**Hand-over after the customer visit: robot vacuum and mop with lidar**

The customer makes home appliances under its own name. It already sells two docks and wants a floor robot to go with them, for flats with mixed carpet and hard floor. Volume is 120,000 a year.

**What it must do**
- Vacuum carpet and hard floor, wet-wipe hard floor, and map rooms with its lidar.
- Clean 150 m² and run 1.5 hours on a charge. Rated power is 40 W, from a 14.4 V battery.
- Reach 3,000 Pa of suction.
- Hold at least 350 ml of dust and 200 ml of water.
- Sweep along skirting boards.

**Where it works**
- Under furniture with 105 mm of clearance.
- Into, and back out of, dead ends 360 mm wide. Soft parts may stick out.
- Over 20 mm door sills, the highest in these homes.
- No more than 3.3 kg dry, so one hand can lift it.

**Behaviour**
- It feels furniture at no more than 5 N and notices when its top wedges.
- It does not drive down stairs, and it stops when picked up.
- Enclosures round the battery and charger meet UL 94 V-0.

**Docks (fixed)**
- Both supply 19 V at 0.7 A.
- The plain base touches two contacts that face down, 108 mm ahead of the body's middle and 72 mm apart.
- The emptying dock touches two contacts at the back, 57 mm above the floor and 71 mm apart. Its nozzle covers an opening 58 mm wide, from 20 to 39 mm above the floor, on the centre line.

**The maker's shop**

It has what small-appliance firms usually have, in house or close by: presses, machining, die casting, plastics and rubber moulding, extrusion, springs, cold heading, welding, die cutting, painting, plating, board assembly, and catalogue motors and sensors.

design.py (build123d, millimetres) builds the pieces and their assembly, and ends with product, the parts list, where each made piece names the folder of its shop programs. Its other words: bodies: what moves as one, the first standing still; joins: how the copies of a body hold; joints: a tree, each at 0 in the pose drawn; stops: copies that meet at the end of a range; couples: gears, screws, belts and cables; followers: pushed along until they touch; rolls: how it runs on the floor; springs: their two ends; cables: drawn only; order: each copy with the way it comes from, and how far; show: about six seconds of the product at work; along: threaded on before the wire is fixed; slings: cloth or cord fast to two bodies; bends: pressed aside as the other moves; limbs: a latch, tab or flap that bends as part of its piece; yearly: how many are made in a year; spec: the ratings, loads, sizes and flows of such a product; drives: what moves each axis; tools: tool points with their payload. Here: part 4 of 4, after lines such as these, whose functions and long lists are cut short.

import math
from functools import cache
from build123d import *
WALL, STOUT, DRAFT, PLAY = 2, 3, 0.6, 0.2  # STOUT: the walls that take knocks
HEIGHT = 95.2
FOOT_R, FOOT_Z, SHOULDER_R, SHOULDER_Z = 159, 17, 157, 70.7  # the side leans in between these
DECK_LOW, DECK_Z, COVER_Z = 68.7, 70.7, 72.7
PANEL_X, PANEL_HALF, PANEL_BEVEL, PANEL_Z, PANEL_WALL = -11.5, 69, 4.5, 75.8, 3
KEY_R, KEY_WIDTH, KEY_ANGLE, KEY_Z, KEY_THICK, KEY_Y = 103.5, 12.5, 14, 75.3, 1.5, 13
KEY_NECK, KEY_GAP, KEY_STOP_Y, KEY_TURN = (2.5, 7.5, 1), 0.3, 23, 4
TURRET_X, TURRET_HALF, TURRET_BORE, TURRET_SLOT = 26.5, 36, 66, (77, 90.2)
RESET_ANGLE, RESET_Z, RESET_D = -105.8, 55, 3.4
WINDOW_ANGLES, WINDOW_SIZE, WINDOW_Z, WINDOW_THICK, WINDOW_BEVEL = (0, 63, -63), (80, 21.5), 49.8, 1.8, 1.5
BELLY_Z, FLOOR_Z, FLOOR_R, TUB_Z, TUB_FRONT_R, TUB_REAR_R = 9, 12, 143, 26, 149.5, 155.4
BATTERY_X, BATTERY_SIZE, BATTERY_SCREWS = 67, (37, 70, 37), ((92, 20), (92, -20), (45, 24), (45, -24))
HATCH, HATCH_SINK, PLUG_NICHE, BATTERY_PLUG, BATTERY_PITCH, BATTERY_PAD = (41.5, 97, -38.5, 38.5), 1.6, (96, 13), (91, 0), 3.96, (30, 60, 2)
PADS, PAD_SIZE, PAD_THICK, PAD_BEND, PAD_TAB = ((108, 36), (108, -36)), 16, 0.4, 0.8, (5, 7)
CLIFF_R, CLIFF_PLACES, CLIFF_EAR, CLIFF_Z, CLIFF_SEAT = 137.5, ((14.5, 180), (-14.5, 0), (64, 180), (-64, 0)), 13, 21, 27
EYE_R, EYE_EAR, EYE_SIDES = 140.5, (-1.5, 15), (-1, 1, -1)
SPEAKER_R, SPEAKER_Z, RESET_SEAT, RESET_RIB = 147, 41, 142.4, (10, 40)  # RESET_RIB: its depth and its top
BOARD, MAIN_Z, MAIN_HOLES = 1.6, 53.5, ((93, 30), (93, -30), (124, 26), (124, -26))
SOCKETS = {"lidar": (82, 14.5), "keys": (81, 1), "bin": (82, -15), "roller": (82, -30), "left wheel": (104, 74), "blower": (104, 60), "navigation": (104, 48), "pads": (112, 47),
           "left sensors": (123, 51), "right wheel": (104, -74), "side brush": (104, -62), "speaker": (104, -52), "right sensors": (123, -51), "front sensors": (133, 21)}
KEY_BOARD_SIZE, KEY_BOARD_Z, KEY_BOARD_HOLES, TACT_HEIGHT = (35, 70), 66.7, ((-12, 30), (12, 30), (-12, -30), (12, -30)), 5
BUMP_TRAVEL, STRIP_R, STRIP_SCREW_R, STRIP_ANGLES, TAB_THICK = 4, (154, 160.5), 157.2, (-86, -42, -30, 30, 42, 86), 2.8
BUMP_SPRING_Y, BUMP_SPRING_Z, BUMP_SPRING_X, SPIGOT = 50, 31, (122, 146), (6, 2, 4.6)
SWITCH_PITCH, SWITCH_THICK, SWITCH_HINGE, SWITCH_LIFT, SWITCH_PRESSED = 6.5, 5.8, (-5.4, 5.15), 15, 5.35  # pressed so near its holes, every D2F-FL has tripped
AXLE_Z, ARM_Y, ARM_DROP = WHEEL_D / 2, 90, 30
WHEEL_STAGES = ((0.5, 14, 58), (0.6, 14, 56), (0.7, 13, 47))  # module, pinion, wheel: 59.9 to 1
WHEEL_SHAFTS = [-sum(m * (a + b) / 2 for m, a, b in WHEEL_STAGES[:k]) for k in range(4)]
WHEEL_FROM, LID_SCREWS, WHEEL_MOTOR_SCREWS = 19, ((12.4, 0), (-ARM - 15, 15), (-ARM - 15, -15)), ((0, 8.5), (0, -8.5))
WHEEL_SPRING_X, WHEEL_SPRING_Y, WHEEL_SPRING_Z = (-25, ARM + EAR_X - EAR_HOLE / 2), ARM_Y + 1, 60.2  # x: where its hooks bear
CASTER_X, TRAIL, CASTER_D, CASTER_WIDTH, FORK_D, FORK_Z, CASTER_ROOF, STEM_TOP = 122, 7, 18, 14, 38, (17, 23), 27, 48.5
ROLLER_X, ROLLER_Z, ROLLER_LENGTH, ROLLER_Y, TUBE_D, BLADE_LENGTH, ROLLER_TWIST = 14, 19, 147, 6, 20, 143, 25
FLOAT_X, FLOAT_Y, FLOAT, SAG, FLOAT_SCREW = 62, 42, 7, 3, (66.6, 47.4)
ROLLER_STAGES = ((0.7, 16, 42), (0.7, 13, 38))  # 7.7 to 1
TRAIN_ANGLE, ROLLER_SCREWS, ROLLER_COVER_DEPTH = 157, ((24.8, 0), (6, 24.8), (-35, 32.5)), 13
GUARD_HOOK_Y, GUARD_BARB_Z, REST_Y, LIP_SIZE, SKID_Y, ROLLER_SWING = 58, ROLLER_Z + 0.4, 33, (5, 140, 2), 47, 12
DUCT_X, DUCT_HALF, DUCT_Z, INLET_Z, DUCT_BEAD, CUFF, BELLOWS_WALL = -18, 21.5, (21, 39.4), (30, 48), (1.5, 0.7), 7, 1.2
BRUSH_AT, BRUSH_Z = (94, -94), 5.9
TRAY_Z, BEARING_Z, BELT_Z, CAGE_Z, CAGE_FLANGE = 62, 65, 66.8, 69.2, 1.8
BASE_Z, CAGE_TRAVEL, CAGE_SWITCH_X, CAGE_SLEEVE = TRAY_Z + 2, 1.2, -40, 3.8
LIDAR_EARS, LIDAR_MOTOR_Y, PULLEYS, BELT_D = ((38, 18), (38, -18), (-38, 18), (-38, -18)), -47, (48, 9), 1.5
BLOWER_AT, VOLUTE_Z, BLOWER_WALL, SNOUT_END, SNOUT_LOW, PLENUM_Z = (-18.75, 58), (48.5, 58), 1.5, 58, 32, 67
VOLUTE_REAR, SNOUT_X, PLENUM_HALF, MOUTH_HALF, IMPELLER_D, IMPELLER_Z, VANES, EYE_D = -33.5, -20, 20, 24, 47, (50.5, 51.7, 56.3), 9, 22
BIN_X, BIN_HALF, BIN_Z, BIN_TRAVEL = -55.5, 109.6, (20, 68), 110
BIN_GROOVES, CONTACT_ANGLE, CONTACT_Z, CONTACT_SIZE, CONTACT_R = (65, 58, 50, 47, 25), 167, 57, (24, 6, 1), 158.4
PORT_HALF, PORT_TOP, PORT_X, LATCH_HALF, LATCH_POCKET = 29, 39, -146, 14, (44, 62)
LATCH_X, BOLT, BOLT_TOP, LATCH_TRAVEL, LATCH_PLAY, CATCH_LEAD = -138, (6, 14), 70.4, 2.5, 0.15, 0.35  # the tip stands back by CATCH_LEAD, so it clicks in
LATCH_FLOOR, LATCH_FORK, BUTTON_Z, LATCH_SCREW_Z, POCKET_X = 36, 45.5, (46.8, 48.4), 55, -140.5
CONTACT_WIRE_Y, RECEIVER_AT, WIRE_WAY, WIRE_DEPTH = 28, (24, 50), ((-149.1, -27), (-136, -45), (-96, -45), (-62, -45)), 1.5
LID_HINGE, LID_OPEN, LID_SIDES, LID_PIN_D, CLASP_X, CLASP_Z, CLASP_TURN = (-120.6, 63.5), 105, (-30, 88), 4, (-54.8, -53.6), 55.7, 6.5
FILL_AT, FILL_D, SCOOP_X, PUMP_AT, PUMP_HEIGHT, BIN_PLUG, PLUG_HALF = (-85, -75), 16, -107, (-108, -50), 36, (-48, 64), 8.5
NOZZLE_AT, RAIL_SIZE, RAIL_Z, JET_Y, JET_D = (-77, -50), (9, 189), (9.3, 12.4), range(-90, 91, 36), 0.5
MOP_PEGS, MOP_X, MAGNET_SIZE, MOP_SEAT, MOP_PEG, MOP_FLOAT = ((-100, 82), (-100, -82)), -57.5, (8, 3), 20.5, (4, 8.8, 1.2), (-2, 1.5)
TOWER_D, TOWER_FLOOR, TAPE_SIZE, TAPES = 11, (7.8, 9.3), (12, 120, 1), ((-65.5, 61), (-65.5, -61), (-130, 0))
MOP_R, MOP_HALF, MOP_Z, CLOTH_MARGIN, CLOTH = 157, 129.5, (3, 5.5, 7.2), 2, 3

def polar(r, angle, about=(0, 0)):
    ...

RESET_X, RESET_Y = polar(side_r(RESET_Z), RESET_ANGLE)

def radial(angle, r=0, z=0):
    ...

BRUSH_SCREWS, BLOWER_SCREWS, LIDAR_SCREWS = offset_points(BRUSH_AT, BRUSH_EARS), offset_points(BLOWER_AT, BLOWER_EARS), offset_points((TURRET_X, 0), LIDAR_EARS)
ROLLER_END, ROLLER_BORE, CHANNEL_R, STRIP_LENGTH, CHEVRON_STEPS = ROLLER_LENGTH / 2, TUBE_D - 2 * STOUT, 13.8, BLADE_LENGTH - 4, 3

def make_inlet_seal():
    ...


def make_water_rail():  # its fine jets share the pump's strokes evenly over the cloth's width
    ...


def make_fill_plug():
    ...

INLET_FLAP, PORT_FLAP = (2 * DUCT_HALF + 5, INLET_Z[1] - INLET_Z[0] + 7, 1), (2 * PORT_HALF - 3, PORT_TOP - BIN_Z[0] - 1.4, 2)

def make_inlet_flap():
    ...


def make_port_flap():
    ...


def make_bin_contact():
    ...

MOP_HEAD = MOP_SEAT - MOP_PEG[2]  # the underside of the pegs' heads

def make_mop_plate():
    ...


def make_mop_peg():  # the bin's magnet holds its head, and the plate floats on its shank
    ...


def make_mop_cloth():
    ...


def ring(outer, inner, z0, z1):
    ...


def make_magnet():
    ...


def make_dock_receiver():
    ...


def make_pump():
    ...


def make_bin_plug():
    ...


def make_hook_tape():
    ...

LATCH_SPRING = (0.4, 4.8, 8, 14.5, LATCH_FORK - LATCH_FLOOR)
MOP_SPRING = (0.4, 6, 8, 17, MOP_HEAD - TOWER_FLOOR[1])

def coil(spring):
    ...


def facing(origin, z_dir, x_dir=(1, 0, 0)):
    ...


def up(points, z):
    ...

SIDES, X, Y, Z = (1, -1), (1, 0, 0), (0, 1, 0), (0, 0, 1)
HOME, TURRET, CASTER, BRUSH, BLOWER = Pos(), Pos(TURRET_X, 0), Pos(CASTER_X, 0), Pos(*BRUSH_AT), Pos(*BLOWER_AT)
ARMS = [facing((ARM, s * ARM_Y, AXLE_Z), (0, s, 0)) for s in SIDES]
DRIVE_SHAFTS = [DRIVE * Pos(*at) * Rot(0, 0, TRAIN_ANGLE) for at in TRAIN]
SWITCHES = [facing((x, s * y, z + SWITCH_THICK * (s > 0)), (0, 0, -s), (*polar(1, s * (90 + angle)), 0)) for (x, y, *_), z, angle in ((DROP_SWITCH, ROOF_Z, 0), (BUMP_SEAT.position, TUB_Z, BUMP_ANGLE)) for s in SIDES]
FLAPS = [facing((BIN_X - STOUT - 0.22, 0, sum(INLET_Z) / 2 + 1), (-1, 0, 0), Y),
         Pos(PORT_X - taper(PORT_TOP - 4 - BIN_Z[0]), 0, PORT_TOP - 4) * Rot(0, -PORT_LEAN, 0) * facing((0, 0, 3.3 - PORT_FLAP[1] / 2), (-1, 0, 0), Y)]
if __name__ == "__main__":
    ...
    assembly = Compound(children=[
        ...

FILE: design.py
        Pos(LATCH_X, 0, LATCH_FLOOR) * coil(LATCH_SPRING),  # Latch spring-1
        Pos(*FILL_AT, BIN_Z[1] - 2.5) * make_fill_plug(),  # Fill plug-1
        Pos(BIN_X, 0, BIN_Z[0]) * Rot(0, -DRAFT, 0) * facing((0, 0, sum(INLET_Z) / 2 - BIN_Z[0]), X, Y) * make_inlet_seal(),  # Inlet seal-1
        FLAPS[0] * make_inlet_flap(),  # Inlet flap-1
        FLAPS[1] * make_port_flap(),  # Port flap-1
        *[radial(s * CONTACT_ANGLE, CONTACT_R, CONTACT_Z) * facing((0, 0, 0), X, Y) * make_bin_contact() for s in SIDES],  # Bin contact
        facing((BIN_X - 0.45, *BIN_PLUG), X, Y) * make_bin_plug(),  # Bin plug-1
        *[facing((PORT_X - 0.56, s * RECEIVER_AT[0], RECEIVER_AT[1]), (-1, 0, 0), Y) * make_dock_receiver() for s in SIDES],  # Dock receiver
        Pos(*PUMP_AT, FLOOR_Z + STOUT) * make_pump(),  # Pump-1
        HOME * make_water_rail(),  # Water rail-1
        *[place * make_magnet() for place in up(MOP_PEGS, MOP_SEAT)],  # Mop magnet
        *[place * make_mop_peg() for place in up(MOP_PEGS, 0)],  # Mop peg
        *[place * coil(MOP_SPRING) for place in up(MOP_PEGS, TOWER_FLOOR[1])],  # Mop spring
        *[place * ring(9, MOP_PEG[0] - 0.09, -0.4, 0) for place in up(MOP_PEGS, TOWER_FLOOR[0] + MOP_FLOAT[0])],  # Mop ring
        HOME * make_mop_plate(),  # Mop plate-1
        *[place * make_hook_tape() for place in up(TAPES, MOP_Z[0])],  # Hook tape
        HOME * make_mop_cloth(),  # Mop cloth-1
    ])


def made(material, finish, folder=None, **more):
    return {"material": material, "finish": finish, "folder": folder, **more}


def bought(name, material=None, finish=None, grams=None, **more):
    return {key: value for key, value in {"bought": name, "material": material, "finish": finish, "grams": grams, **more}.items() if value is not None}


def tapped(d, pitch, points):
    return [{"male": False, "d": d, "pitch": pitch, "from": [x, y, 0], "to": [x, y, -4]} for x, y in points]


def copies(name, count, first=1):
    return [f"{name}-{k}" for k in range(first, first + count)]


def ones(*names):
    return [f"{name}-1" for name in names]


def hinge(name, on, moves, at, axis, **more):
    return {"name": name, "type": "hinge", "on": on, "moves": moves, "at": list(at.position if isinstance(at, Location) else at), "axis": list(axis), **more}


def slide(name, on, moves, at, axis, travel, **more):
    return {**hinge(name, on, moves, at, axis, range=[0, travel], **more), "type": "slide"}


def put(names, way=None, travel=40, **more):
    return {"put": [names] if isinstance(names, str) else names, **({"from": list(way), "travel": travel} if way else {}), **more}


def group(name, *steps):
    return {"group": name, "steps": list(steps)}


BLACK, SATIN, GLOSS, SMOKED, WHITE, GREY = "#1d1d1e plastic", "#353537 plastic", "#0b0b0c plastic", "#2b2d30 plastic", "#ecebe4 plastic", "#85878a plastic"
ACETAL, DOWN, BACK, RIGHT = "acetal (POM)", (0, 0, -1), (-1, 0, 0), (0, -1, 0)
WHEEL_MOTOR = "brushed DC motor 370, 12 V, 6000 rpm, 5 mN m, 1.5 A at stall, with Hall encoder and knurled shaft"
ROLLER_MOTOR, MICROSWITCH = "brushed DC motor RS-385PH, 12 V 8 W, 9500 rpm, 8 mN m, with knurled shaft", "lever microswitch D2F-FL, 1 A, 0.25 N"
BRUSH_GEARMOTOR, BLOWER_MOTOR = "side brush DC gear motor 12 V 1.5 W, 50:1, 150 rpm", "brushless DC motor 14.4 V 22 W, 28000 rpm, with driver, two ball bearings and knurled shaft"
LIDAR, TACT = "laser distance scanner 5 V 2 W, 8 m, 300 rpm, with DC motor, belt and cover switch", "key switch PTS645, 5 mm high, 1.6 N"

pieces = {
    "Chassis": made("ABS V0", BLACK), "Upper shell": made("ABS V0", BLACK), "Top cover": made("ABS V0", SATIN), "U panel": made("ABS V0", GLOSS), "Key bar": made("ABS V0", "#b9babc paint"),
    "Turret cage": made("PC-ABS", GLOSS), "Turret cap": made("aluminium 5052-H32", "#8e8f91 anodised aluminium"), "Bumper": made("ABS V0", BLACK), "Window": made("PC", "#242426 plastic"),
    "Bumper strip": made("ABS V0", BLACK), "Battery cover": made("ABS V0", BLACK), "Charging pad": made("phosphor bronze", "nickel", flexible=True),
    **{f"{name} {side}": made("PA6-GF30", BLACK) for name in ("Gear case", "Gear lid", "Wheel cover") for side in ("left", "right")},
    "Wheel pinion": made(ACETAL, WHITE), "First gear": made("PA6", WHITE), "Second gear": made(ACETAL, WHITE), "Axle gear": made("PA6", WHITE),
    "Axle": made("cold-heading steel C10C", "zinc steel"), "Wheel hub": made("PA6", SATIN), "Tyre": made("TPE", "black rubber"),
    **{name: made("spring steel", "steel") for name in ("Wheel spring", "Bumper spring", "Cage spring")}, **{name: made("stainless steel 304", "steel") for name in ("Latch spring", "Mop spring")},
    "Battery pad": made("foam", "black foam"), "Counterweight": made("mild steel S235", "zinc steel"),
    "Caster fork": made(ACETAL, BLACK), "Caster roller": made("PA6", SATIN), "Caster stem": made("cold-heading steel C10C", "zinc steel"),
    "Roller frame": made("ABS V0", BLACK), "Roller gear plate": made("PA6-GF30", BLACK), "Roller gear cover": made("ABS V0", BLACK), "Roller pinion": made(ACETAL, WHITE), "Roller idler": made("PA6", WHITE),
    "Roller gear": made(ACETAL, WHITE), "Roller tube": made("ABS", SATIN), "Roller blades": made("rubber NBR", "#e8640f rubber"), "Drive plug": made("ABS", GREY), "Idle plug": made("ABS", GREY),
    "Bearing cap": made("ABS", GREY), "Roller guard": made("ABS V0", SATIN), "Guard lip": made("rubber EPDM", "black rubber"), "Bellows": made("silicone", "black rubber"), "Side brush": made("TPE", GREY),
    "Brush hub": made(ACETAL, GREY), "Inlet seal": made("foam", "black foam"),
    "Volute": made("PA6-GF30", WHITE), "Blower lid": made("PA6-GF30", WHITE), "Inlet cover": made("PA6-GF30", WHITE), "Impeller": made("PA6-GF30", SATIN), "Impeller shroud": made("PA6-GF30", SATIN),
    "Blower mount": made("rubber EPDM", "black rubber"), "Blower seal": made("foam", "black foam"),
    "Bin": made("PC", SMOKED), "Bin floor": made("PC", SMOKED), "Filter lid": made("PC", SMOKED), "Latch": made(ACETAL, BLACK), "Latch button": made("ABS", BLACK), "Fill plug": made("silicone", "black rubber"),
    "Inlet flap": made("rubber EPDM", "black rubber"), "Port flap": made("rubber EPDM", "black rubber"), "Bin contact": made("brass C260", "nickel"),
    "Water rail": made("PC", SMOKED), "Mop peg": made("stainless steel 430", "stainless steel"),
    "Mop plate": made("ABS", BLACK), "Mop cloth": made("felt", "#8d979f cloth"),
    **{name: made("FR4", "green") for name in ("Main board", "Key board", "Navigation board")},
    **{name: bought("TAPPING 2.2x6.5") for name in ("Strip screw", "Gear lid screw", "Brush screw", "Blower motor screw", "Key board screw", "Navigation board screw", "Lid screw", "Latch screw")},
    **{name: bought("TAPPING 2.6x8") for name in ("Wheel cover screw", "Pivot screw", "Gear cover screw", "Gearmotor screw", "Battery screw", "Main board screw", "Cliff sensor screw", "Eye screw")},
    "Roller drive screw": bought("TAPPING 2.6x10"), "Blower screw": bought("TAPPING 2.6x10"), "Lidar screw": bought("TAPPING 2.6x16"), "Shell screw": bought("TAPPING 3x12"), "Counterweight screw": bought("TAPPING 2.6x22"),
    "Wheel motor screw": bought("ISO7045 M3x5"), "Roller motor screw": bought("ISO7045 M2.5x5"),  # with a patch of thread lock
    "Pivot washer": bought("ISO7089 M3"), "Lid washer": bought("ISO7089 M3"), "Cage washer": bought("ISO7089 M2.5"), "Mop magnet": bought("MAGNET 8x3"),
    "Mop ring": bought("push-on retaining washer 4 x 9", "stainless steel 301", "stainless steel", 0.1), "Cable tie": bought("cable tie 2.5 x 200, nylon, 80 N", "pa66", "natural white nylon", 0.5, flexible=True),
    "Gear pin": bought("ISO2338 2x16"), "Caster pin": bought("pin 2 x 20, knurled at one end", "stainless steel 304", "stainless steel", 0.5), "Idler pin": bought("ISO2338 2x14"),
    "Inner bush": bought("sintered bush 5 x 8 x 4", "sintered bronze", "bronze", 0.8), "Outer bush": bought("sintered bush 5 x 8 x 8", "sintered bronze", "bronze", 1.6),
    "Roller bush": bought("sintered bush 8 x 11 x 5", "sintered bronze", "bronze", 1.5), "Blower sleeve": bought("spacer sleeve 2.8 x 3.8 x 3.5", "brass", "brass", 0.15),
    "Cage sleeve": bought("spacer sleeve 2.8 x 3.8 x 7", "brass", "brass", 0.3), "Battery socket": bought("JST VH header and plug, 3 poles, 10 A", "PA6", WHITE, 1.8),
    **{f"{name} bearing {side} ring": bought(size) for name, size in (("Roller", "BEARING 684"), ("Lidar", "BEARING 6805")) for side in ("inner", "outer")},
    "Wheel motor": bought(WHEEL_MOTOR, "steel", "zinc steel", 52, threads=tapped(3, 0.5, WHEEL_MOTOR_SCREWS)), "Wheel motor shaft": bought(WHEEL_MOTOR, "steel", "steel", 3), "Wheel encoder": bought(WHEEL_MOTOR, "FR4", "green", 2),
    "Roller motor": bought(ROLLER_MOTOR, "steel", "zinc steel", 75, threads=tapped(2.5, 0.45, ((0, 8), (0, -8)))), "Roller motor shaft": bought(ROLLER_MOTOR, "steel", "steel", 1.5),
    "Brush gearmotor": bought(BRUSH_GEARMOTOR, "ABS", SATIN, 48), "Brush gearmotor shaft": bought(BRUSH_GEARMOTOR, ACETAL, WHITE, 1),
    "Blower motor": bought(BLOWER_MOTOR, "steel", "zinc steel", 38), "Blower motor shaft": bought(BLOWER_MOTOR, "steel", "steel", 1),
    "Lidar base": bought(LIDAR, "PC", BLACK, 105), "Lidar head": bought(LIDAR, "PC", "#f0650c plastic", 55), "Lidar lens": bought(LIDAR, "acrylic", GLOSS, 0.3),
    "Lidar motor pulley": bought(LIDAR, "brass", "brass", 2), "Lidar belt": bought(LIDAR, "rubber", "black rubber", 0.4), "Lidar switch plunger": bought(LIDAR, ACETAL, WHITE, 0.03),
    "Battery": bought("lithium-ion pack 14.4 V 2600 mAh, four 18650 cells with protection board, fuse, thermistor and lead", "steel", "#2272d8 plastic", 200),
    "Microswitch": bought(MICROSWITCH, "pbt", "black plastic", 0.5), "Microswitch lever": bought(MICROSWITCH, "stainless steel 301", "stainless steel", 0.1),
    "Key switch": bought(TACT, "PA6", "black plastic", 0.2), "Key switch plunger": bought(TACT, "PA6", "black plastic", 0.05), "Reset switch": bought("reset switch PTS645 with leads", "PA6", "black plastic", 0.3),
    "Cliff sensor": bought("infrared cliff sensor 3.3 V, emitter and phototransistor", "PC", GLOSS, 2.5), "Infrared eye": bought("infrared wall and dock sensor 3.3 V", "PC", GLOSS, 2.5),
    "Dock receiver": bought("infrared receiver 38 kHz, 5 V", "PC", GLOSS, 0.4),
    "Speaker": bought("voice speaker 28 mm, 8 ohm, 1 W", "zinc steel", "zinc steel", 5.5), "Pump": bought("submersible metering pump 5 V 0.5 W with check valve", "PP", WHITE, 16),
    "Bay socket": bought("spring-pin connector, 6 poles, 2 A, 2.5 mm stroke", "PA6", "black plastic", 1), "Bin plug": bought("sealed contact block, 6 poles, 2 A", "PA6", "brass", 0.6),
    "Filter": bought("pleated filter with mesh and foam, in a soft frame", "TPE", WHITE, 18), "Hook tape": bought("self-adhesive hook tape 12 x 120", "fabric", "black", 1),
    "Bristle strip": bought("nylon strip brush with dovetail foot", "PA6", "black plastic", 2), "Long tuft": bought("nylon bristle tuft 58", "PA6", "#606164 plastic", 0.3, flexible=True), "Short tuft": bought("nylon bristle tuft 43", "PA6", "#606164 plastic", 0.2, flexible=True),
}
for name, piece in pieces.items():
    if "folder" in piece:
        piece["folder"] = name.lower().replace(" ", "_")

ratio = lambda stage: -stage[2] / stage[1]
bodies, joins, joints, stops, couples, followers, springs, drives, limbs, wheel_steps = {"chassis": ["Chassis-1"]}, [], [], [], [], [], [], [], [], []
for k, (side, s, arm) in enumerate(zip(("left", "right"), SIDES, ARMS), 1):
    case, lid, cover, out, inward = f"Gear case {side}-1", f"Gear lid {side}-1", f"Wheel cover {side}-1", (0, s, 0), (0, -s, 0)
    own = lambda *names: [f"{name}-{k}" for name in names]
    pins, motor_screws, lid_screws = copies("Gear pin", 2, 2 * k - 1), copies("Wheel motor screw", 2, 2 * k - 1), copies("Gear lid screw", 3, 3 * k - 2)
    bodies |= {f"{side} arm": [case, lid, *own("Wheel motor", "Wheel encoder", "Inner bush", "Outer bush"), *pins, *motor_screws, *lid_screws],
               f"{side} wheel": own("Axle", "Axle gear", "Wheel hub", "Tyre"), f"{side} second gear": own("Second gear"), f"{side} first gear": own("First gear"),
               f"{side} motor": own("Wheel motor shaft", "Wheel pinion"), f"{side} drop lever": own("Microswitch lever"), f"{side} bump lever": [f"Microswitch lever-{k + 2}"]}
    joins += [[*own("Inner bush"), case, "press"], [*own("Outer bush"), lid, "press"], [*own("Axle gear", "Axle"), "press"], [*own("Wheel hub", "Axle"), "press"],
              [*own("Tyre", "Wheel hub"), "overmould"], [*own("Wheel pinion", "Wheel motor shaft"), "press"],
              [*own("Key switch"), "Key board-1", "solder"], [*own("Bin contact"), "Bin-1", "glue"], [*own("Dock receiver"), "Bin-1", "glue"],
              [*own("Charging pad"), "Chassis-1", "clamp"],  # its tabs spring into their slots, and the wire is soldered to one
              [*own("Long tuft"), "Side brush-1", "overmould"], [*own("Short tuft"), "Side brush-1", "overmould"],
              [*own("Mop magnet"), "Bin floor-1", "glue"], [*own("Mop peg", "Mop magnet"), "magnet"], [*own("Mop ring", "Mop peg"), "press"]]
    joints += [hinge(f"{side} arm", "chassis", f"{side} arm", arm, RIGHT, range=[0, ARM_DROP], lifted=True),
               *[hinge(f"{side} {name}", f"{side} arm", f"{side} {name}", arm * Pos(x, 0), Y) for name, x in zip(("motor", "first gear", "second gear", "wheel"), WHEEL_SHAFTS)],
               *[hinge(f"{side} {name} lever", "chassis", f"{side} {name} lever", place * Pos(*SWITCH_HINGE, SWITCH_THICK / 2), (0, 0, s), range=[0, SWITCH_LIFT]) for name, place in (("drop", SWITCHES[k - 1]), ("bump", SWITCHES[k + 1]))]]
    stops += [{"joint": f"{side} arm", "at": at, "between": [case, cover]} for at in (0, ARM_DROP)]
    couples += [{"follows": f"{side} {fast}", "drive": f"{side} {slow}", "ratio": ratio(stage), "between": own(pinion, wheel)} for stage, fast, slow, pinion, wheel in
                zip(WHEEL_STAGES[::-1], ("second gear", "first gear", "motor"), ("wheel", "second gear", "first gear"), ("Second gear", "First gear", "Wheel pinion"), ("Axle gear", "Second gear", "First gear"))]
    followers += [{"joint": f"{side} drop lever", "between": [*own("Microswitch lever"), lid], "toward": -1}, {"joint": f"{side} bump lever", "between": [f"Microswitch lever-{k + 2}", "Bumper-1"], "toward": -1}]
    springs += [{"copy": f"Wheel spring-{k}", "from": ["chassis", [WHEEL_SPRING_X[0], s * WHEEL_SPRING_Y, WHEEL_SPRING_Z]], "to": [f"{side} arm", [WHEEL_SPRING_X[1], s * WHEEL_SPRING_Y, WHEEL_SPRING_Z]]},
                {"copy": f"Bumper spring-{k}", "from": ["chassis", [BUMP_SPRING_X[0], s * BUMP_SPRING_Y, BUMP_SPRING_Z]], "to": ["bumper", [BUMP_SPRING_X[1], s * BUMP_SPRING_Y, BUMP_SPRING_Z]]},
                {"copy": f"Mop spring-{k}", "from": ["mop", [*MOP_PEGS[k - 1], TOWER_FLOOR[1]]], "to": ["bin", [*MOP_PEGS[k - 1], MOP_HEAD]]}]
    drives += [{"joint": f"{side} wheel", "by": own("Wheel motor", "Wheel motor shaft"), "rated": 0.2, "peak": 0.6, "speed": 520}]
    limbs += [{"name": "home key" if s > 0 else "power key", "of": "Key bar-1", "box": [[90, min(5 * s, 30 * s), DECK_Z], [112, max(5 * s, 30 * s), PANEL_Z]], "at": [KEY_R, 5 * s, KEY_Z - KEY_NECK[2] / 2], "axis": [-s, 0, 0], "range": [0, KEY_TURN], "with": own("Key switch plunger")}]
    # "poured": the tyre, like the side brush's arms, is moulded over its hub
    wheel_steps += [group(f"{side} lid", put(lid), put(own("Outer bush"), inward)), group(f"{side} wheel", put(own("Wheel hub")), put(own("Tyre"), in_place="poured")),
                    group(f"{side} drive", put(case), put(own("Wheel motor", "Wheel motor shaft", "Wheel encoder"), inward), put(motor_screws, out), put([*own("Wheel pinion", "Inner bush"), *pins], out),
                          put(own("First gear"), out), put(own("Second gear"), out), put(own("Axle"), out), put(own("Axle gear"), out), put(f"@{side} lid", out), put(lid_screws, out), put(f"@{side} wheel", out)),
                    put(f"@{side} drive", Z, 80), group(f"{side} cover", put(cover), put(own("Microswitch", "Microswitch lever"), Z)), put(f"@{side} cover", Z, 60),
                    put(copies("Wheel cover screw", 3, 3 * k - 2), Z), put(own("Wheel spring"), Z)]

bodies |= {
    "bumper": ["Bumper-1", "Bumper strip-1", *copies("Window", 3), *copies("Strip screw", 6)],
    "caster": ones("Caster fork", "Caster pin"), "caster roller": ["Caster roller-1"],
    "roller frame": [*ones("Roller frame", "Roller gear plate", "Roller gear cover", "Gear cover screw", "Roller motor", "Idler pin", "Roller bush", "Roller bearing outer ring", "Bearing cap", "Roller guard", "Guard lip", "Bellows", "Cable tie"),
                     *copies("Roller drive screw", 2), *copies("Roller motor screw", 2)],
    "roller": [*ones("Roller gear", "Roller tube", "Roller blades", "Drive plug", "Idle plug", "Roller bearing inner ring"), *copies("Bristle strip", 3)],
    "roller idler": ["Roller idler-1"], "roller motor": ones("Roller motor shaft", "Roller pinion"),
    "side brush": [*ones("Brush gearmotor shaft", "Brush hub", "Side brush", "Brush screw"), *copies("Long tuft", 2), *copies("Short tuft", 2)],
    "impeller": ones("Blower motor shaft", "Impeller", "Impeller shroud"),
    "lidar head": [*ones("Lidar head", "Lidar bearing outer ring"), *copies("Lidar lens", 2)], "lidar motor": ["Lidar motor pulley-1"],
    "turret": ones("Turret cage", "Turret cap"), "turret switch": ["Lidar switch plunger-1"],
    "bin": [*ones("Bin", "Bin floor", "Water rail", "Latch spring", "Fill plug", "Inlet flap", "Port flap", "Bin plug", "Pump", "Inlet seal"),
            *[copy for name in ("Bin contact", "Dock receiver", "Lid washer", "Lid screw", "Mop magnet", "Mop peg", "Mop ring", "Mop spring") for copy in copies(name, 2)]],
    "bin lid": ones("Filter lid", "Filter"), "mop": [*ones("Mop plate", "Mop cloth"), *copies("Hook tape", 3)],
    "latch": ones("Latch", "Latch button", "Latch screw"),
}
# "glue" is adhesive tape under U panel, cap, lip and seals, and the panel peels off for the lidar's screws; "weld" is ultrasonic
joins += [[*ones(first, second), how] for first, second, how in (
    ("Top cover", "Upper shell", "snap"), ("U panel", "Upper shell", "glue"), ("Key bar", "Upper shell", "glue"), ("Turret cap", "Turret cage", "glue"),
    ("Caster stem", "Chassis", "snap"), ("Caster pin", "Caster fork", "press"), ("Roller pinion", "Roller motor shaft", "press"), ("Idler pin", "Roller gear plate", "press"),
    ("Roller bush", "Roller gear plate", "press"), ("Roller blades", "Roller tube", "press"), ("Drive plug", "Roller tube", "glue"), ("Idle plug", "Roller tube", "glue"),
    ("Roller bearing inner ring", "Idle plug", "press"), ("Roller bearing outer ring", "Bearing cap", "press"), ("Roller guard", "Roller frame", "snap"), ("Guard lip", "Roller guard", "glue"),
    ("Blower lid", "Volute", "weld"), ("Inlet cover", "Blower lid", "weld"), ("Impeller shroud", "Impeller", "weld"), ("Impeller", "Blower motor shaft", "press"), ("Blower seal", "Blower lid", "glue"),
    ("Lidar bearing inner ring", "Lidar base", "press"), ("Lidar bearing outer ring", "Lidar head", "press"), ("Speaker", "Chassis", "glue"), ("Reset switch", "Chassis", "glue"), ("Bay socket", "Chassis", "glue"),
    ("Bin floor", "Bin", "weld"), ("Water rail", "Bin floor", "glue"), ("Filter lid", "Filter", "press"), ("Fill plug", "Bin", "snap"), ("Inlet flap", "Bin", "glue"), ("Port flap", "Bin", "glue"),
    ("Bin plug", "Bin", "glue"), ("Inlet seal", "Bin", "glue"), ("Battery socket", "Main board", "solder"), ("Battery pad", "Chassis", "glue"), ("Cable tie", "Bellows", "clamp"), ("Bellows", "Roller frame", "clamp"), ("Side brush", "Brush hub", "overmould"))]
joins += [["Blower mount-3", "Chassis-1", "glue"]] + [[name, "Bumper-1", "glue"] for name in copies("Window", 3)]
joins += [[name, "Roller blades-1", "glue"] for name in copies("Bristle strip", 3)]  # bonded in their dovetails
joins += [[name, *other] for name in copies("Hook tape", 3) for other in (("Mop plate-1", "glue"), ("Mop cloth-1", "sew"))]  # hook and loop: the cloth peels off for washing
joints += [
    hinge("caster", "chassis", "caster", CASTER, Z), hinge("caster roller", "caster", "caster roller", (CASTER_X - TRAIL, 0, CASTER_D / 2), Y),
    hinge("roller frame", "chassis", "roller frame", (FLOAT_X, 0, ROLLER_Z), Y, range=[-SAG, FLOAT], holds_by="load", lifted=True),  # its weight lies on the floor, through the blades and bristles
    *[hinge(name, "roller frame", name, place, Y) for name, place in zip(("roller motor", "roller idler", "roller"), DRIVE_SHAFTS)],
    hinge("side brush", "chassis", "side brush", BRUSH * Pos(0, 0, BRUSH_Z), Z), hinge("blower", "chassis", "impeller", BLOWER * Pos(0, 0, IMPELLER_Z[0]), DOWN),
    hinge("lidar", "chassis", "lidar head", (TURRET_X, 0, BELT_Z), Z), hinge("lidar motor", "chassis", "lidar motor", (TURRET_X, LIDAR_MOTOR_Y, BELT_Z), Z),
    slide("bumper", "chassis", "bumper", (FOOT_R, 0, BUMP_SPRING_Z), BACK, BUMP_TRAVEL),  # it also floats aside in its kite-shaped slots
    slide("turret", "chassis", "turret", (TURRET_X, 0, CAGE_Z), DOWN, CAGE_TRAVEL), slide("turret switch", "chassis", "turret switch", (TURRET_X + CAGE_SWITCH_X, 0, CAGE_Z), DOWN, CAGE_TRAVEL),
    slide("bin", "chassis", "bin", (BIN_X, 0, FLOOR_Z), BACK, BIN_TRAVEL, comes_out=True, after={"latch": LATCH_TRAVEL}, holds_by=["Latch-1", "Upper shell-1"]),
    slide("latch", "bin", "latch", (LATCH_X, 0, LATCH_SCREW_Z), DOWN, LATCH_TRAVEL),
    hinge("bin lid", "bin", "bin lid", (LID_HINGE[0], 0, LID_HINGE[1]), RIGHT, range=[0, LID_OPEN], after={"bin": BIN_TRAVEL, "lid clasp": CLASP_TURN}, holds_by=["Filter lid-1", "Bin-1"]),
    {**slide("mop", "bin", "mop", (MOP_PEGS[0][0], 0, MOP_HEAD), Z, 0, lifted=True), "range": list(MOP_FLOAT)},  # its springs press it on the floor
]
stops += [{"joint": joint, "at": at, "between": ones(first, second)} for joint, at, first, second in (
    ("roller frame", -SAG, "Roller frame", "Chassis"), ("roller frame", FLOAT, "Roller frame", "Upper shell"), ("bumper", 0, "Bumper strip", "Chassis"), ("bumper", BUMP_TRAVEL, "Bumper", "Upper shell"),
    ("latch", 0, "Latch button", "Bin"), ("latch", LATCH_TRAVEL, "Latch", "Bin"), ("bin lid", LID_OPEN, "Filter lid", "Bin"), ("mop", MOP_FLOAT[0], "Mop plate", "Mop ring"), ("mop", MOP_FLOAT[1], "Mop plate", "Mop peg"),
    ("turret", 0, "Turret cage", "Cage washer"), ("turret", CAGE_TRAVEL, "Turret cage", "Lidar base"))]
followers += [{"joint": "turret switch", "between": ones("Lidar switch plunger", "Turret cage"), "toward": -1}]
couples += [{"follows": "roller idler", "drive": "roller", "ratio": ratio(ROLLER_STAGES[1]), "between": ones("Roller idler", "Roller gear")},
            {"follows": "roller motor", "drive": "roller idler", "ratio": ratio(ROLLER_STAGES[0]), "between": ones("Roller pinion", "Roller idler")},
            {"follows": "lidar motor", "drive": "lidar", "between": ones("Lidar motor pulley", "Lidar head"), "belt": "Lidar belt-1"}]
springs += [{"copy": "Latch spring-1", "from": ["bin", [LATCH_X, 0, LATCH_FLOOR]], "to": ["latch", [LATCH_X, 0, LATCH_FORK]]}]
springs += [{"copy": f"Cage spring-{k}", "from": ["chassis", [*at, BASE_Z]], "to": ["turret", [*at, CAGE_Z]]} for k, at in enumerate(LIDAR_SCREWS, 1)]
drives += [{"joint": "roller", "by": ones("Roller motor", "Roller motor shaft"), "rated": 0.05, "peak": 0.14, "speed": 6900},
           {"joint": "side brush", "by": ones("Brush gearmotor", "Brush gearmotor shaft"), "rated": 0.03, "peak": 0.1, "speed": 900},
           {"joint": "blower", "by": ones("Blower motor", "Blower motor shaft"), "rated": 0.006, "peak": 0.015, "speed": 168000},
           {"joint": "lidar", "by": ones("Lidar base", "Lidar motor pulley"), "rated": 0.003, "peak": 0.009, "speed": 1800}]
limbs += [{"name": name.lower(), "of": f"{name}-1", "box": [[-40, 3 - size[1] / 2, -1], [40, 20, 2]], "at": list((place * Pos(0, 3 - size[1] / 2, 0.5)).position), "axis": list(Y), "range": [0, 35]}
          for name, size, place in zip(("Inlet flap", "Port flap"), (INLET_FLAP, PORT_FLAP), FLAPS)]
limbs += [{"name": "lid clasp", "of": "Filter lid-1", "box": [[CLASP_X[0] - 0.4, -7, CLASP_Z - 2], [CLASP_X[1] + 1, 7, BIN_Z[1] - 3]], "at": [sum(CLASP_X) / 2, 0, BIN_Z[1] - 3], "axis": list(RIGHT), "range": [0, CLASP_TURN]}]

order = [
    put("Chassis-1"), put(copies("Charging pad", 2), DOWN), put("Battery pad-1", DOWN, 60), put(copies("Cliff sensor", 4), Z, 70), put(copies("Cliff sensor screw", 4), Z, 70),
    put(copies("Infrared eye", 3), Z), put(copies("Eye screw", 3), Z),
    *[put([f"Microswitch-{k}", f"Microswitch lever-{k}"], Z, 60) for k in (3, 4)], put(ones("Speaker", "Reset switch", "Bay socket"), Z, 60),
    group("caster", put("Caster fork-1"), put("Caster stem-1", DOWN), put("Caster roller-1", DOWN), put("Caster pin-1", Y)), put("@caster", DOWN, 50),
    put(ones("Brush gearmotor", "Brush gearmotor shaft"), Z, 70), put(copies("Gearmotor screw", 3), Z, 60), put("Counterweight-1", Z, 50), put(copies("Counterweight screw", 2), Z, 50),
    *wheel_steps,
    group("roller", put("Roller tube-1"), put("Roller blades-1", Y, 160), *[put(f"Bristle strip-{k + 1}", (Plane.XZ.x_dir * math.cos(turn) + Plane.XZ.y_dir * math.sin(turn)), 20) for k, turn in enumerate(math.radians(TRAIN_ANGLE + turn + ROLLER_TWIST / 2) for turn in range(60, 360, 120))], put("Drive plug-1", RIGHT), put("Idle plug-1", Y),
          put(ones("Roller bearing inner ring", "Roller bearing outer ring"), Y), put("Bearing cap-1", Y)),
    group("roller drive", put("Roller gear plate-1"), put(ones("Roller bush", "Idler pin"), RIGHT), put(ones("Roller motor", "Roller motor shaft"), Y), put(copies("Roller motor screw", 2), RIGHT),
          put("Roller gear-1", RIGHT), put("Roller idler-1", RIGHT), put("Roller pinion-1", RIGHT), put("Roller gear cover-1", RIGHT), put("Gear cover screw-1", RIGHT)),
    group("guard", put("Roller guard-1"), put("Guard lip-1", DOWN)),
    group("roller unit", put("Roller frame-1"), put("@roller drive", RIGHT, 60), put(copies("Roller drive screw", 2), RIGHT), put("Bellows-1", BACK), put("Cable tie-1", in_place="tied")),
    put("@roller unit", Z, 80), put(copies("Pivot washer", 2), Z, 60), put(copies("Pivot screw", 2), Z, 60),
    put("@roller", turn={"at": [ROLLER_X, ROLLER_Y - ROLLER_END + 1.4, ROLLER_Z], "axis": list(X), "angle": -ROLLER_SWING}, path=[[0, *polar(6.5, -ROLLER_SWING)], [0, 0, -50]]), put("@guard", DOWN),
    group("impeller", put("Impeller-1"), put("Impeller shroud-1", Z)),
    group("blower", put("Volute-1"), put(ones("Blower motor", "Blower motor shaft"), DOWN), put(copies("Blower motor screw", 2), DOWN), put("@impeller", Z), put("Blower lid-1", Z), put("Inlet cover-1", Z), put("Blower seal-1", BACK)),
    put(copies("Blower mount", 3), Z), put("@blower", Z, 60), put(copies("Blower sleeve", 2), Z), put(copies("Blower screw", 2), Z),
    group("main board", put("Main board-1"), put("Battery socket-1", DOWN)), put("@main board", Z), put(copies("Main board screw", 4), Z),  # all leads of the chassis are plugged in now
    group("bin floor", put("Bin floor-1"), put("Pump-1", Z), put(["Water rail-1", *copies("Mop magnet", 2)], DOWN)),
    group("bin lid", put("Filter lid-1"), put("Filter-1", DOWN)),
    group("bin", put("Bin-1"), put("Inlet flap-1", path=[[-3, 0, 0], [0, 0, -50]]), put(copies("Dock receiver", 2), DOWN, 50), put(["Port flap-1", *copies("Bin contact", 2)], BACK), put("@bin floor", DOWN, 60),
          put(ones("Bin plug", "Fill plug", "Latch spring"), Z), put("Inlet seal-1", X), put("Latch-1", Z), put("Latch button-1", BACK), put("Latch screw-1", BACK),
          put("@bin lid", Z), put(copies("Lid washer", 2), Z), put(copies("Lid screw", 2), Z)),
    put("@bin", BACK, 130),
    group("lidar", put(ones("Lidar base", "Lidar switch plunger")), put(ones("Lidar bearing inner ring", "Lidar bearing outer ring"), Z), put(["Lidar head-1", *copies("Lidar lens", 2)], Z), put("Lidar motor pulley-1", Z), put("Lidar belt-1", in_place="wound")),  # the belt is stretched on
    group("keys", put("Key board-1"), *[put([f"Key switch-{k}", f"Key switch plunger-{k}"], Z) for k in (1, 2)]),
    group("top", put("Upper shell-1"), put(["@keys"], DOWN, 70), put(copies("Key board screw", 4), DOWN, 70), put("Navigation board-1", DOWN, 70), put(copies("Navigation board screw", 4), DOWN, 70)),
    # The navigation board is plugged in on its loop before the shell comes down; the leads of lidar and keys are drawn up through the deck and plugged in from above
    put("@top", Z, 80), put(copies("Shell screw", 6), DOWN, 60), put("@lidar", Z), put(copies("Cage sleeve", 4), Z), put(copies("Cage spring", 4), Z), put("Turret cage-1", Z),
    put(copies("Cage washer", 4), Z), put(copies("Lidar screw", 4), Z), put("Turret cap-1", Z), put("Top cover-1", Z), put("Key bar-1", Z), put("U panel-1", Z),
    group("bumper", put("Bumper-1"), *[put(f"Window-{k}", (*polar(1, angle), 0), 20) for k, angle in enumerate(WINDOW_ANGLES, 1)]),
    put(copies("Bumper spring", 2), X), put("@bumper", X, 180), put("Bumper strip-1", DOWN), put(copies("Strip screw", 6), DOWN), put("Battery-1", DOWN, 60), put("Battery cover-1", DOWN), put(copies("Battery screw", 4), DOWN),
    group("side brush", put(["Brush hub-1", *copies("Long tuft", 2), *copies("Short tuft", 2)]), put("Side brush-1", in_place="poured")), put("@side brush", DOWN), put("Brush screw-1", DOWN),
    group("mop", put("Mop plate-1"), put(copies("Mop spring", 2), Z), put(copies("Mop peg", 2), Z), put(copies("Mop ring", 2), DOWN), put(copies("Hook tape", 3), DOWN), put("Mop cloth-1", DOWN)),
    put("@mop", DOWN),
]


def run(d, colour, *points):
    spots = [Vector(p) for _, p in points]
    ways = [(spots[min(k + 1, len(spots) - 1)] - spots[max(k - 1, 0)]).normalized() for k in range(len(spots))]
    return {"d": d, "finish": f"{colour} plastic", "through": [[body, [round(v, 2) for v in spot], [round(v, 3) for v in way]] for (body, _), spot, way in zip(points, spots, ways)]}


def pair(d, colour, apart, *points):
    """A wire and its black return, side by side; at each end they part to terminals that lie so far apart."""
    spots, sides, side = [Vector(p) for _, p in points], [], Vector(0.5, 0.7, 0.5)
    for k in range(len(spots)):
        way = (spots[min(k + 1, len(spots) - 1)] - spots[max(k - 1, 0)]).normalized()
        side = (side - way * side.dot(way)).normalized()
        sides.append(side * (d / 2 + 0.15))
    for end, step in zip((0, -1), map(Vector, apart)):
        sides[end] = step * math.copysign(0.5, step.dot(sides[end]))
    return [run(d, finish, *[(body, spot + side * s) for (body, _), spot, side in zip(points, spots, sides)]) for finish, s in ((colour, 1), ("black", -1))]


def lead(socket, d, colour, apart, *points, ends="chassis", pins=1):
    """A lead from a socket of the main board, whose wires lie so many pins apart; its last point lies on the body that it ends on."""
    pitch, height = (2, 5.7) if d > 1 else (1.25, 4.2)
    return pair(d, colour, ((0, pins * pitch, 0), apart), *[("chassis", p) for p in ((*SOCKETS[socket], MAIN_Z + BOARD + height), *points[:-1])], (ends, points[-1]))


def in_groove(aside):
    """A wire's way from the top of the port's shaft along the groove to the bin's plug."""
    (start, bend, middle, end), z = WIRE_WAY, BIN_Z[1] - WIRE_DEPTH / 2
    along = [(x, bend[1] + aside, z) for x in (bend[0] + 2, bend[0] + 8, bend[0] + 20, middle[0] + 5, end[0] - 14, end[0] - 5)]
    return [(*start, z - 3), (bend[0] - 3 + aside, bend[1] + 4.5 + 0.5 * aside, z), *along, (BIN_X - 3.95, BIN_PLUG[0] + 2 * aside, BIN_PLUG[1])]


crossing = [(-150, 18, 40.5), (-150, -18, 40.5), (-149.5, -29.5, 45), (-149.3, -29.5, 56)]  # in the shaft, under the latch's box

# Rails: 14.4 V from the pack's 10 A plug (18 AWG) through a 10 A fuse, for 7.5 A at the worst; behind the power latch Q5 it is VBAT, with 5 V, 2 A from U2 and 3.3 V, 0.8 A from U3.
# The power key turns the latch on and U1 holds it; off, only the charger lies on the pack, asleep. The dock feeds U2 through a diode of its own, so U1 wakes there even if the pack is flat.
# 19 V from the dock, by the pads or the bin's contacts (24 AWG), feeds the charger U8, which needs no controller: precharge, 0.7 A, then 16.8 V, within the thermistor's window.
# Wheel motors (1.5 A at stall): bridges U4 and U5, leads "left wheel" and "right wheel", which also bring back the encoders; U1 reads their currents.
# Roller motor (held to 2 A): bridge U6, lead "roller". Side brush (0.5 A): Q3 with a shunt that U1 reads and a resetting fuse, lead "side brush". Pump (0.1 A): Q4, lead "bin".
# The three kinds of 12 V motor are held to that mean voltage by pulse width.
# Blower (1.6 A, own driver): lead "blower". Lidar (0.4 A) and its cover switch: lead "lidar". Speaker: U7, lead "speaker". Dock receivers in the bin: lead "bin".
# Cliff sensors and infrared eyes (the emitters of a lead lie in series, fed by Q7 through a resistor), bumper, wheel-drop and reset switches: inputs of U1, leads "left sensors", "right sensors" and "front sensors".
# There is no stop button: U1 switches the drivers off at the power key, or when a wheel-drop switch stays tripped for longer than a threshold takes. Motor leads are 24 AWG.
cables = [
    *pair(2.1, "red", ((0, 2 * BATTERY_PITCH, 0), (0, 5, 0)), *[("chassis", p) for p in ((*BATTERY_PLUG, MAIN_Z - 16.5), (91.5, -4, 28), (91.5, -5, 20), (91.5, 2, 16.5), (91.5, 8, 22), (90, 8, 29), (BATTERY_X + 17.7, 8, 31))]),
    *lead("lidar", 1, "yellow", (0, 4, 0), (75, 22, 59), (64, 29, 56.5), (50, 38, 56), (36, 46, 53), (24, 42, 52), (24, 28, 51), (33, 16, 48), (TURRET_X + 12.5, 4, 47), (TURRET_X + 12.5, 0, TRAY_Z - 10), pins=4),
    *lead("keys", 1, "white", (0, 5, 0), (79, 0, 63), (80, 0, 67), (83.5, 0, 68.4), (KEY_R - KEY_BOARD_SIZE[0] / 2 + 1.5, 0, KEY_BOARD_Z + 1.7), pins=4),
    *lead("navigation", 1, "white", (0, 4, 0), (99, 54, 61), (84, 54, 57), (60, 53, 54), (42, 56, 53), (42, 70, 53), (62, 72, 54), (82, 63.5, 57), pins=3),
    *lead("roller", 1.4, "red", (8, 0, 0), (70, -31, 59), (55, -30, 56), (26, -29, 53), (-4, -30, 54), (-17, -31, 50), (-21, -33, 42), ends="roller frame"),
    *lead("bin", 1.2, "blue", (0, 5, 0), (74, -22, 60), (64, -44, 57), (46, -67, 57), (8, -69, 60), (-18, -59, 64), (-38, -50, 64), (BIN_X + 5.6, *BIN_PLUG)),
    *lead("blower", 1.2, "yellow", (0, 5, 0), (96, 63, 58), (84, 76, 53.5), (60, 84, 53), (16, 84.5, 53), (2, 84.5, 50), (-9, 84, 44), (-24, 82, 40), (-33, 77, 39), (*polar(18, 135, BLOWER_AT), 39)),
    *lead("side brush", 1.2, "red", (0, 10, 0), (97.5, -63, 59), (95, -66, 52), (96, -70, 45)),
    *lead("speaker", 1, "blue", (0, 0, 5), (98, -60, 62), (98, -84, 57), (92, -103, 56), (76, -108, 59), (50, -113, 60), (37, -128, 58), (22, -134, 52), (-8, -132.5, 50), (-38, -135, 46), (-53.5, -139.5, 41)),
    *lead("right sensors", 0.8, "white", (0, 0, 4.5), (114, -70, 62), (102, -92, 59), (90, -105, 58), (76, -110, 61), (50, -115, 62), (37, -130, 60), (22, -134, 55), (-8, -132.5, 54), (-28, -138, 56), (RESET_X + 3.1, -RESET_SEAT - 2, RESET_Z), pins=6),
    *lead("front sensors", 0.8, "orange", (0, 0, 4), (133, 11, 59), (129.5, 8, 55), (131, 5, 50.5), (EYE_R - 4.1, 4, WINDOW_Z), pins=4),
    *pair(1, "blue", ((8, 0, 0), (0, 2.54, 0)), *[("bin", p) for p in ((*PUMP_AT, FLOOR_Z + STOUT + PUMP_HEIGHT), (-103, -47, 56), (*WIRE_WAY[2], 62), (*WIRE_WAY[2], 65.5), *in_groove(0)[-4:])]),
    run(5, "clear", *[("bin", p) for p in ((PUMP_AT[0] + 12, PUMP_AT[1], 28.5), (-88.5, PUMP_AT[1], 28.5), (-80.4, PUMP_AT[1], 25), (*NOZZLE_AT, BIN_Z[0] - 3))]),  # the pump's hose, 3 x 5, pushed over both nipples
]
for s, side, pole in zip(SIDES, ("left", "right"), ("red", "black")):
    flip = lambda *points: [(x, s * y, z) for x, y, z in points]
    loom = flip((116, 64, 61), (107, 86, 59))
    cables += [
        *lead(f"{side} wheel", 1.4, "orange", (0, 0, 6), *flip((95, 70, 58), (82, 60, 51), (68, 47, 48), (55, 45, 40), (50.5, 48, 34.5), (50.5, 53.2, 33)), ends=f"{side} arm"),
        *lead(f"{side} sensors", 0.8, "yellow", (5, 0, 0), *loom, *flip((98, 100, 52), (86, 112, 45), (72, 119.5, 39), (62, 123, CLIFF_Z + 11)), pins=2),
        *lead(f"{side} sensors", 0.8, "orange", (0, 0, 4), *loom, *flip((98, 101, 55), (85, 112, 55), (77, 118, 53), (71, 121.5, 51)), pins=3),
        *lead(f"{side} sensors", 0.8, "blue", (0, 5, 0), *loom, *flip((98, 99, 56), (80, 99, 58), (60, 98, 63), (43, 97, 64), (36, 100, 61), (38.9, 100, 58)), pins=5),
        *lead(f"{side} sensors", 0.8, "white", (-5.1, 8.8 * s, 0), *loom, *flip((108.5, 89, 52), (117, 82, 44), (121, 73, 38), (119, 67, 33), (119.9, 66.6, 29.5)), pins=4),
        *lead("front sensors", 0.8, "yellow", (0, 5, 0), (131, 14, 59), (129, 8, 54), *flip((130, 7 if s > 0 else -2, 47), (131, 14, 42), (133, 28, 38), (133, 34.4, CLIFF_Z + 11)), pins=2),
        run(1.4, pole, *[("chassis", p) for p in ((SOCKETS["pads"][0], SOCKETS["pads"][1] + s, MAIN_Z + BOARD + 5.7), (104, 54 + s, 64), (97, 55 + s, 58), (99, 52 + s, 50.5),
                                                  *([] if s > 0 else [(103, 36, 50), (103, -26, 50)]), *flip((99, 38, 47), (98.5, 38, 36), (99, 37, 26), (PADS[0][0] - 7.8, PADS[0][1], 15.6)))]),
        run(1.2, pole, *[("bin", p) for p in ((-154.5, s * CONTACT_WIRE_Y, CONTACT_Z), (-150, s * (CONTACT_WIRE_Y + 1), CONTACT_Z - s), *([(-149.5, 29, 46), *crossing] if s > 0 else []), *in_groove(2.8 * s))]),
        *pair(0.8, "white", ((0, 4, 0), (0, 2.54, 0)), *[("bin", p) for p in ((PORT_X - 2, s * RECEIVER_AT[0], RECEIVER_AT[1] - 3.5 * s), *(crossing if s > 0 else []), *in_groove(1.6 * s))]),
    ]

product = {
    "name": "Robot vacuum and mop with lidar", "yearly": 120000,
    "pieces": pieces, "bodies": bodies, "joins": joins, "joints": joints, "stops": stops, "couples": couples, "followers": followers, "springs": springs, "limbs": limbs, "drives": drives, "cables": cables, "order": order,
    "tools": [{"on": "Bin-1", "at": [-100, -25, 40], "payload_kg": 0.35}],  # 240 ml of water and a bin of dust
    "slings": [["Bellows-1", "chassis", "roller frame"]],  # rubber that folds, and never pulls taut
    "bends": [[tuft_copy, other] for tuft_copy in copies("Long tuft", 2) for other in ("Roller guard-1", "Guard lip-1", "Roller blades-1", "Roller gear cover-1", "Roller gear plate-1", "Tyre-2", *copies("Bristle strip", 3))],
    "rolls": {"along": list(X), "wheels": [["left wheel", "Tyre-1"], ["right wheel", "Tyre-2"], ["caster roller", "Caster roller-1"]]},
    "show": [{"move": {"power key": KEY_TURN}, "seconds": 0.3}, {"move": {"power key": 0, "lidar": 360, "blower": 720}, "seconds": 0.8},
             {"move": {"roll": 300, "lidar": 1440, "side brush": 720, "roller": 1800, "blower": 3600}, "seconds": 3, "steady": True},
             {"move": {"bumper": BUMP_TRAVEL, "roller frame": FLOAT, "lidar": 1620}, "seconds": 0.4},
             {"move": {"bumper": 0, "roller frame": 0, "roll": 200, "lidar": 2160, "side brush": 1080, "roller": 2520}, "seconds": 1.2},
             {"move": {"latch": LATCH_TRAVEL}, "seconds": 0.3}, {"move": {"bin": BIN_TRAVEL}, "seconds": 0.8},
             {"move": {"lid clasp": CLASP_TURN}, "seconds": 0.2}, {"move": {"bin lid": LID_OPEN}, "seconds": 0.7}],
    "spec": {"size": [320, 320, HEIGHT], "grams": 2950, "volts": 14.4, "watts": 40, "run_hours": 1.5,
             "flows": [{"of": "air", "bar": 0.03, "in": [DUCT_X, 0, sum(DUCT_Z) / 2], "out": [BLOWER_AT[0] + (VOLUTE_REAR + SNOUT_X) / 2, BLOWER_AT[1] + SNOUT_END - 3, VOLUTE_Z[0]], "open": {"inlet flap": 35}}]},
}
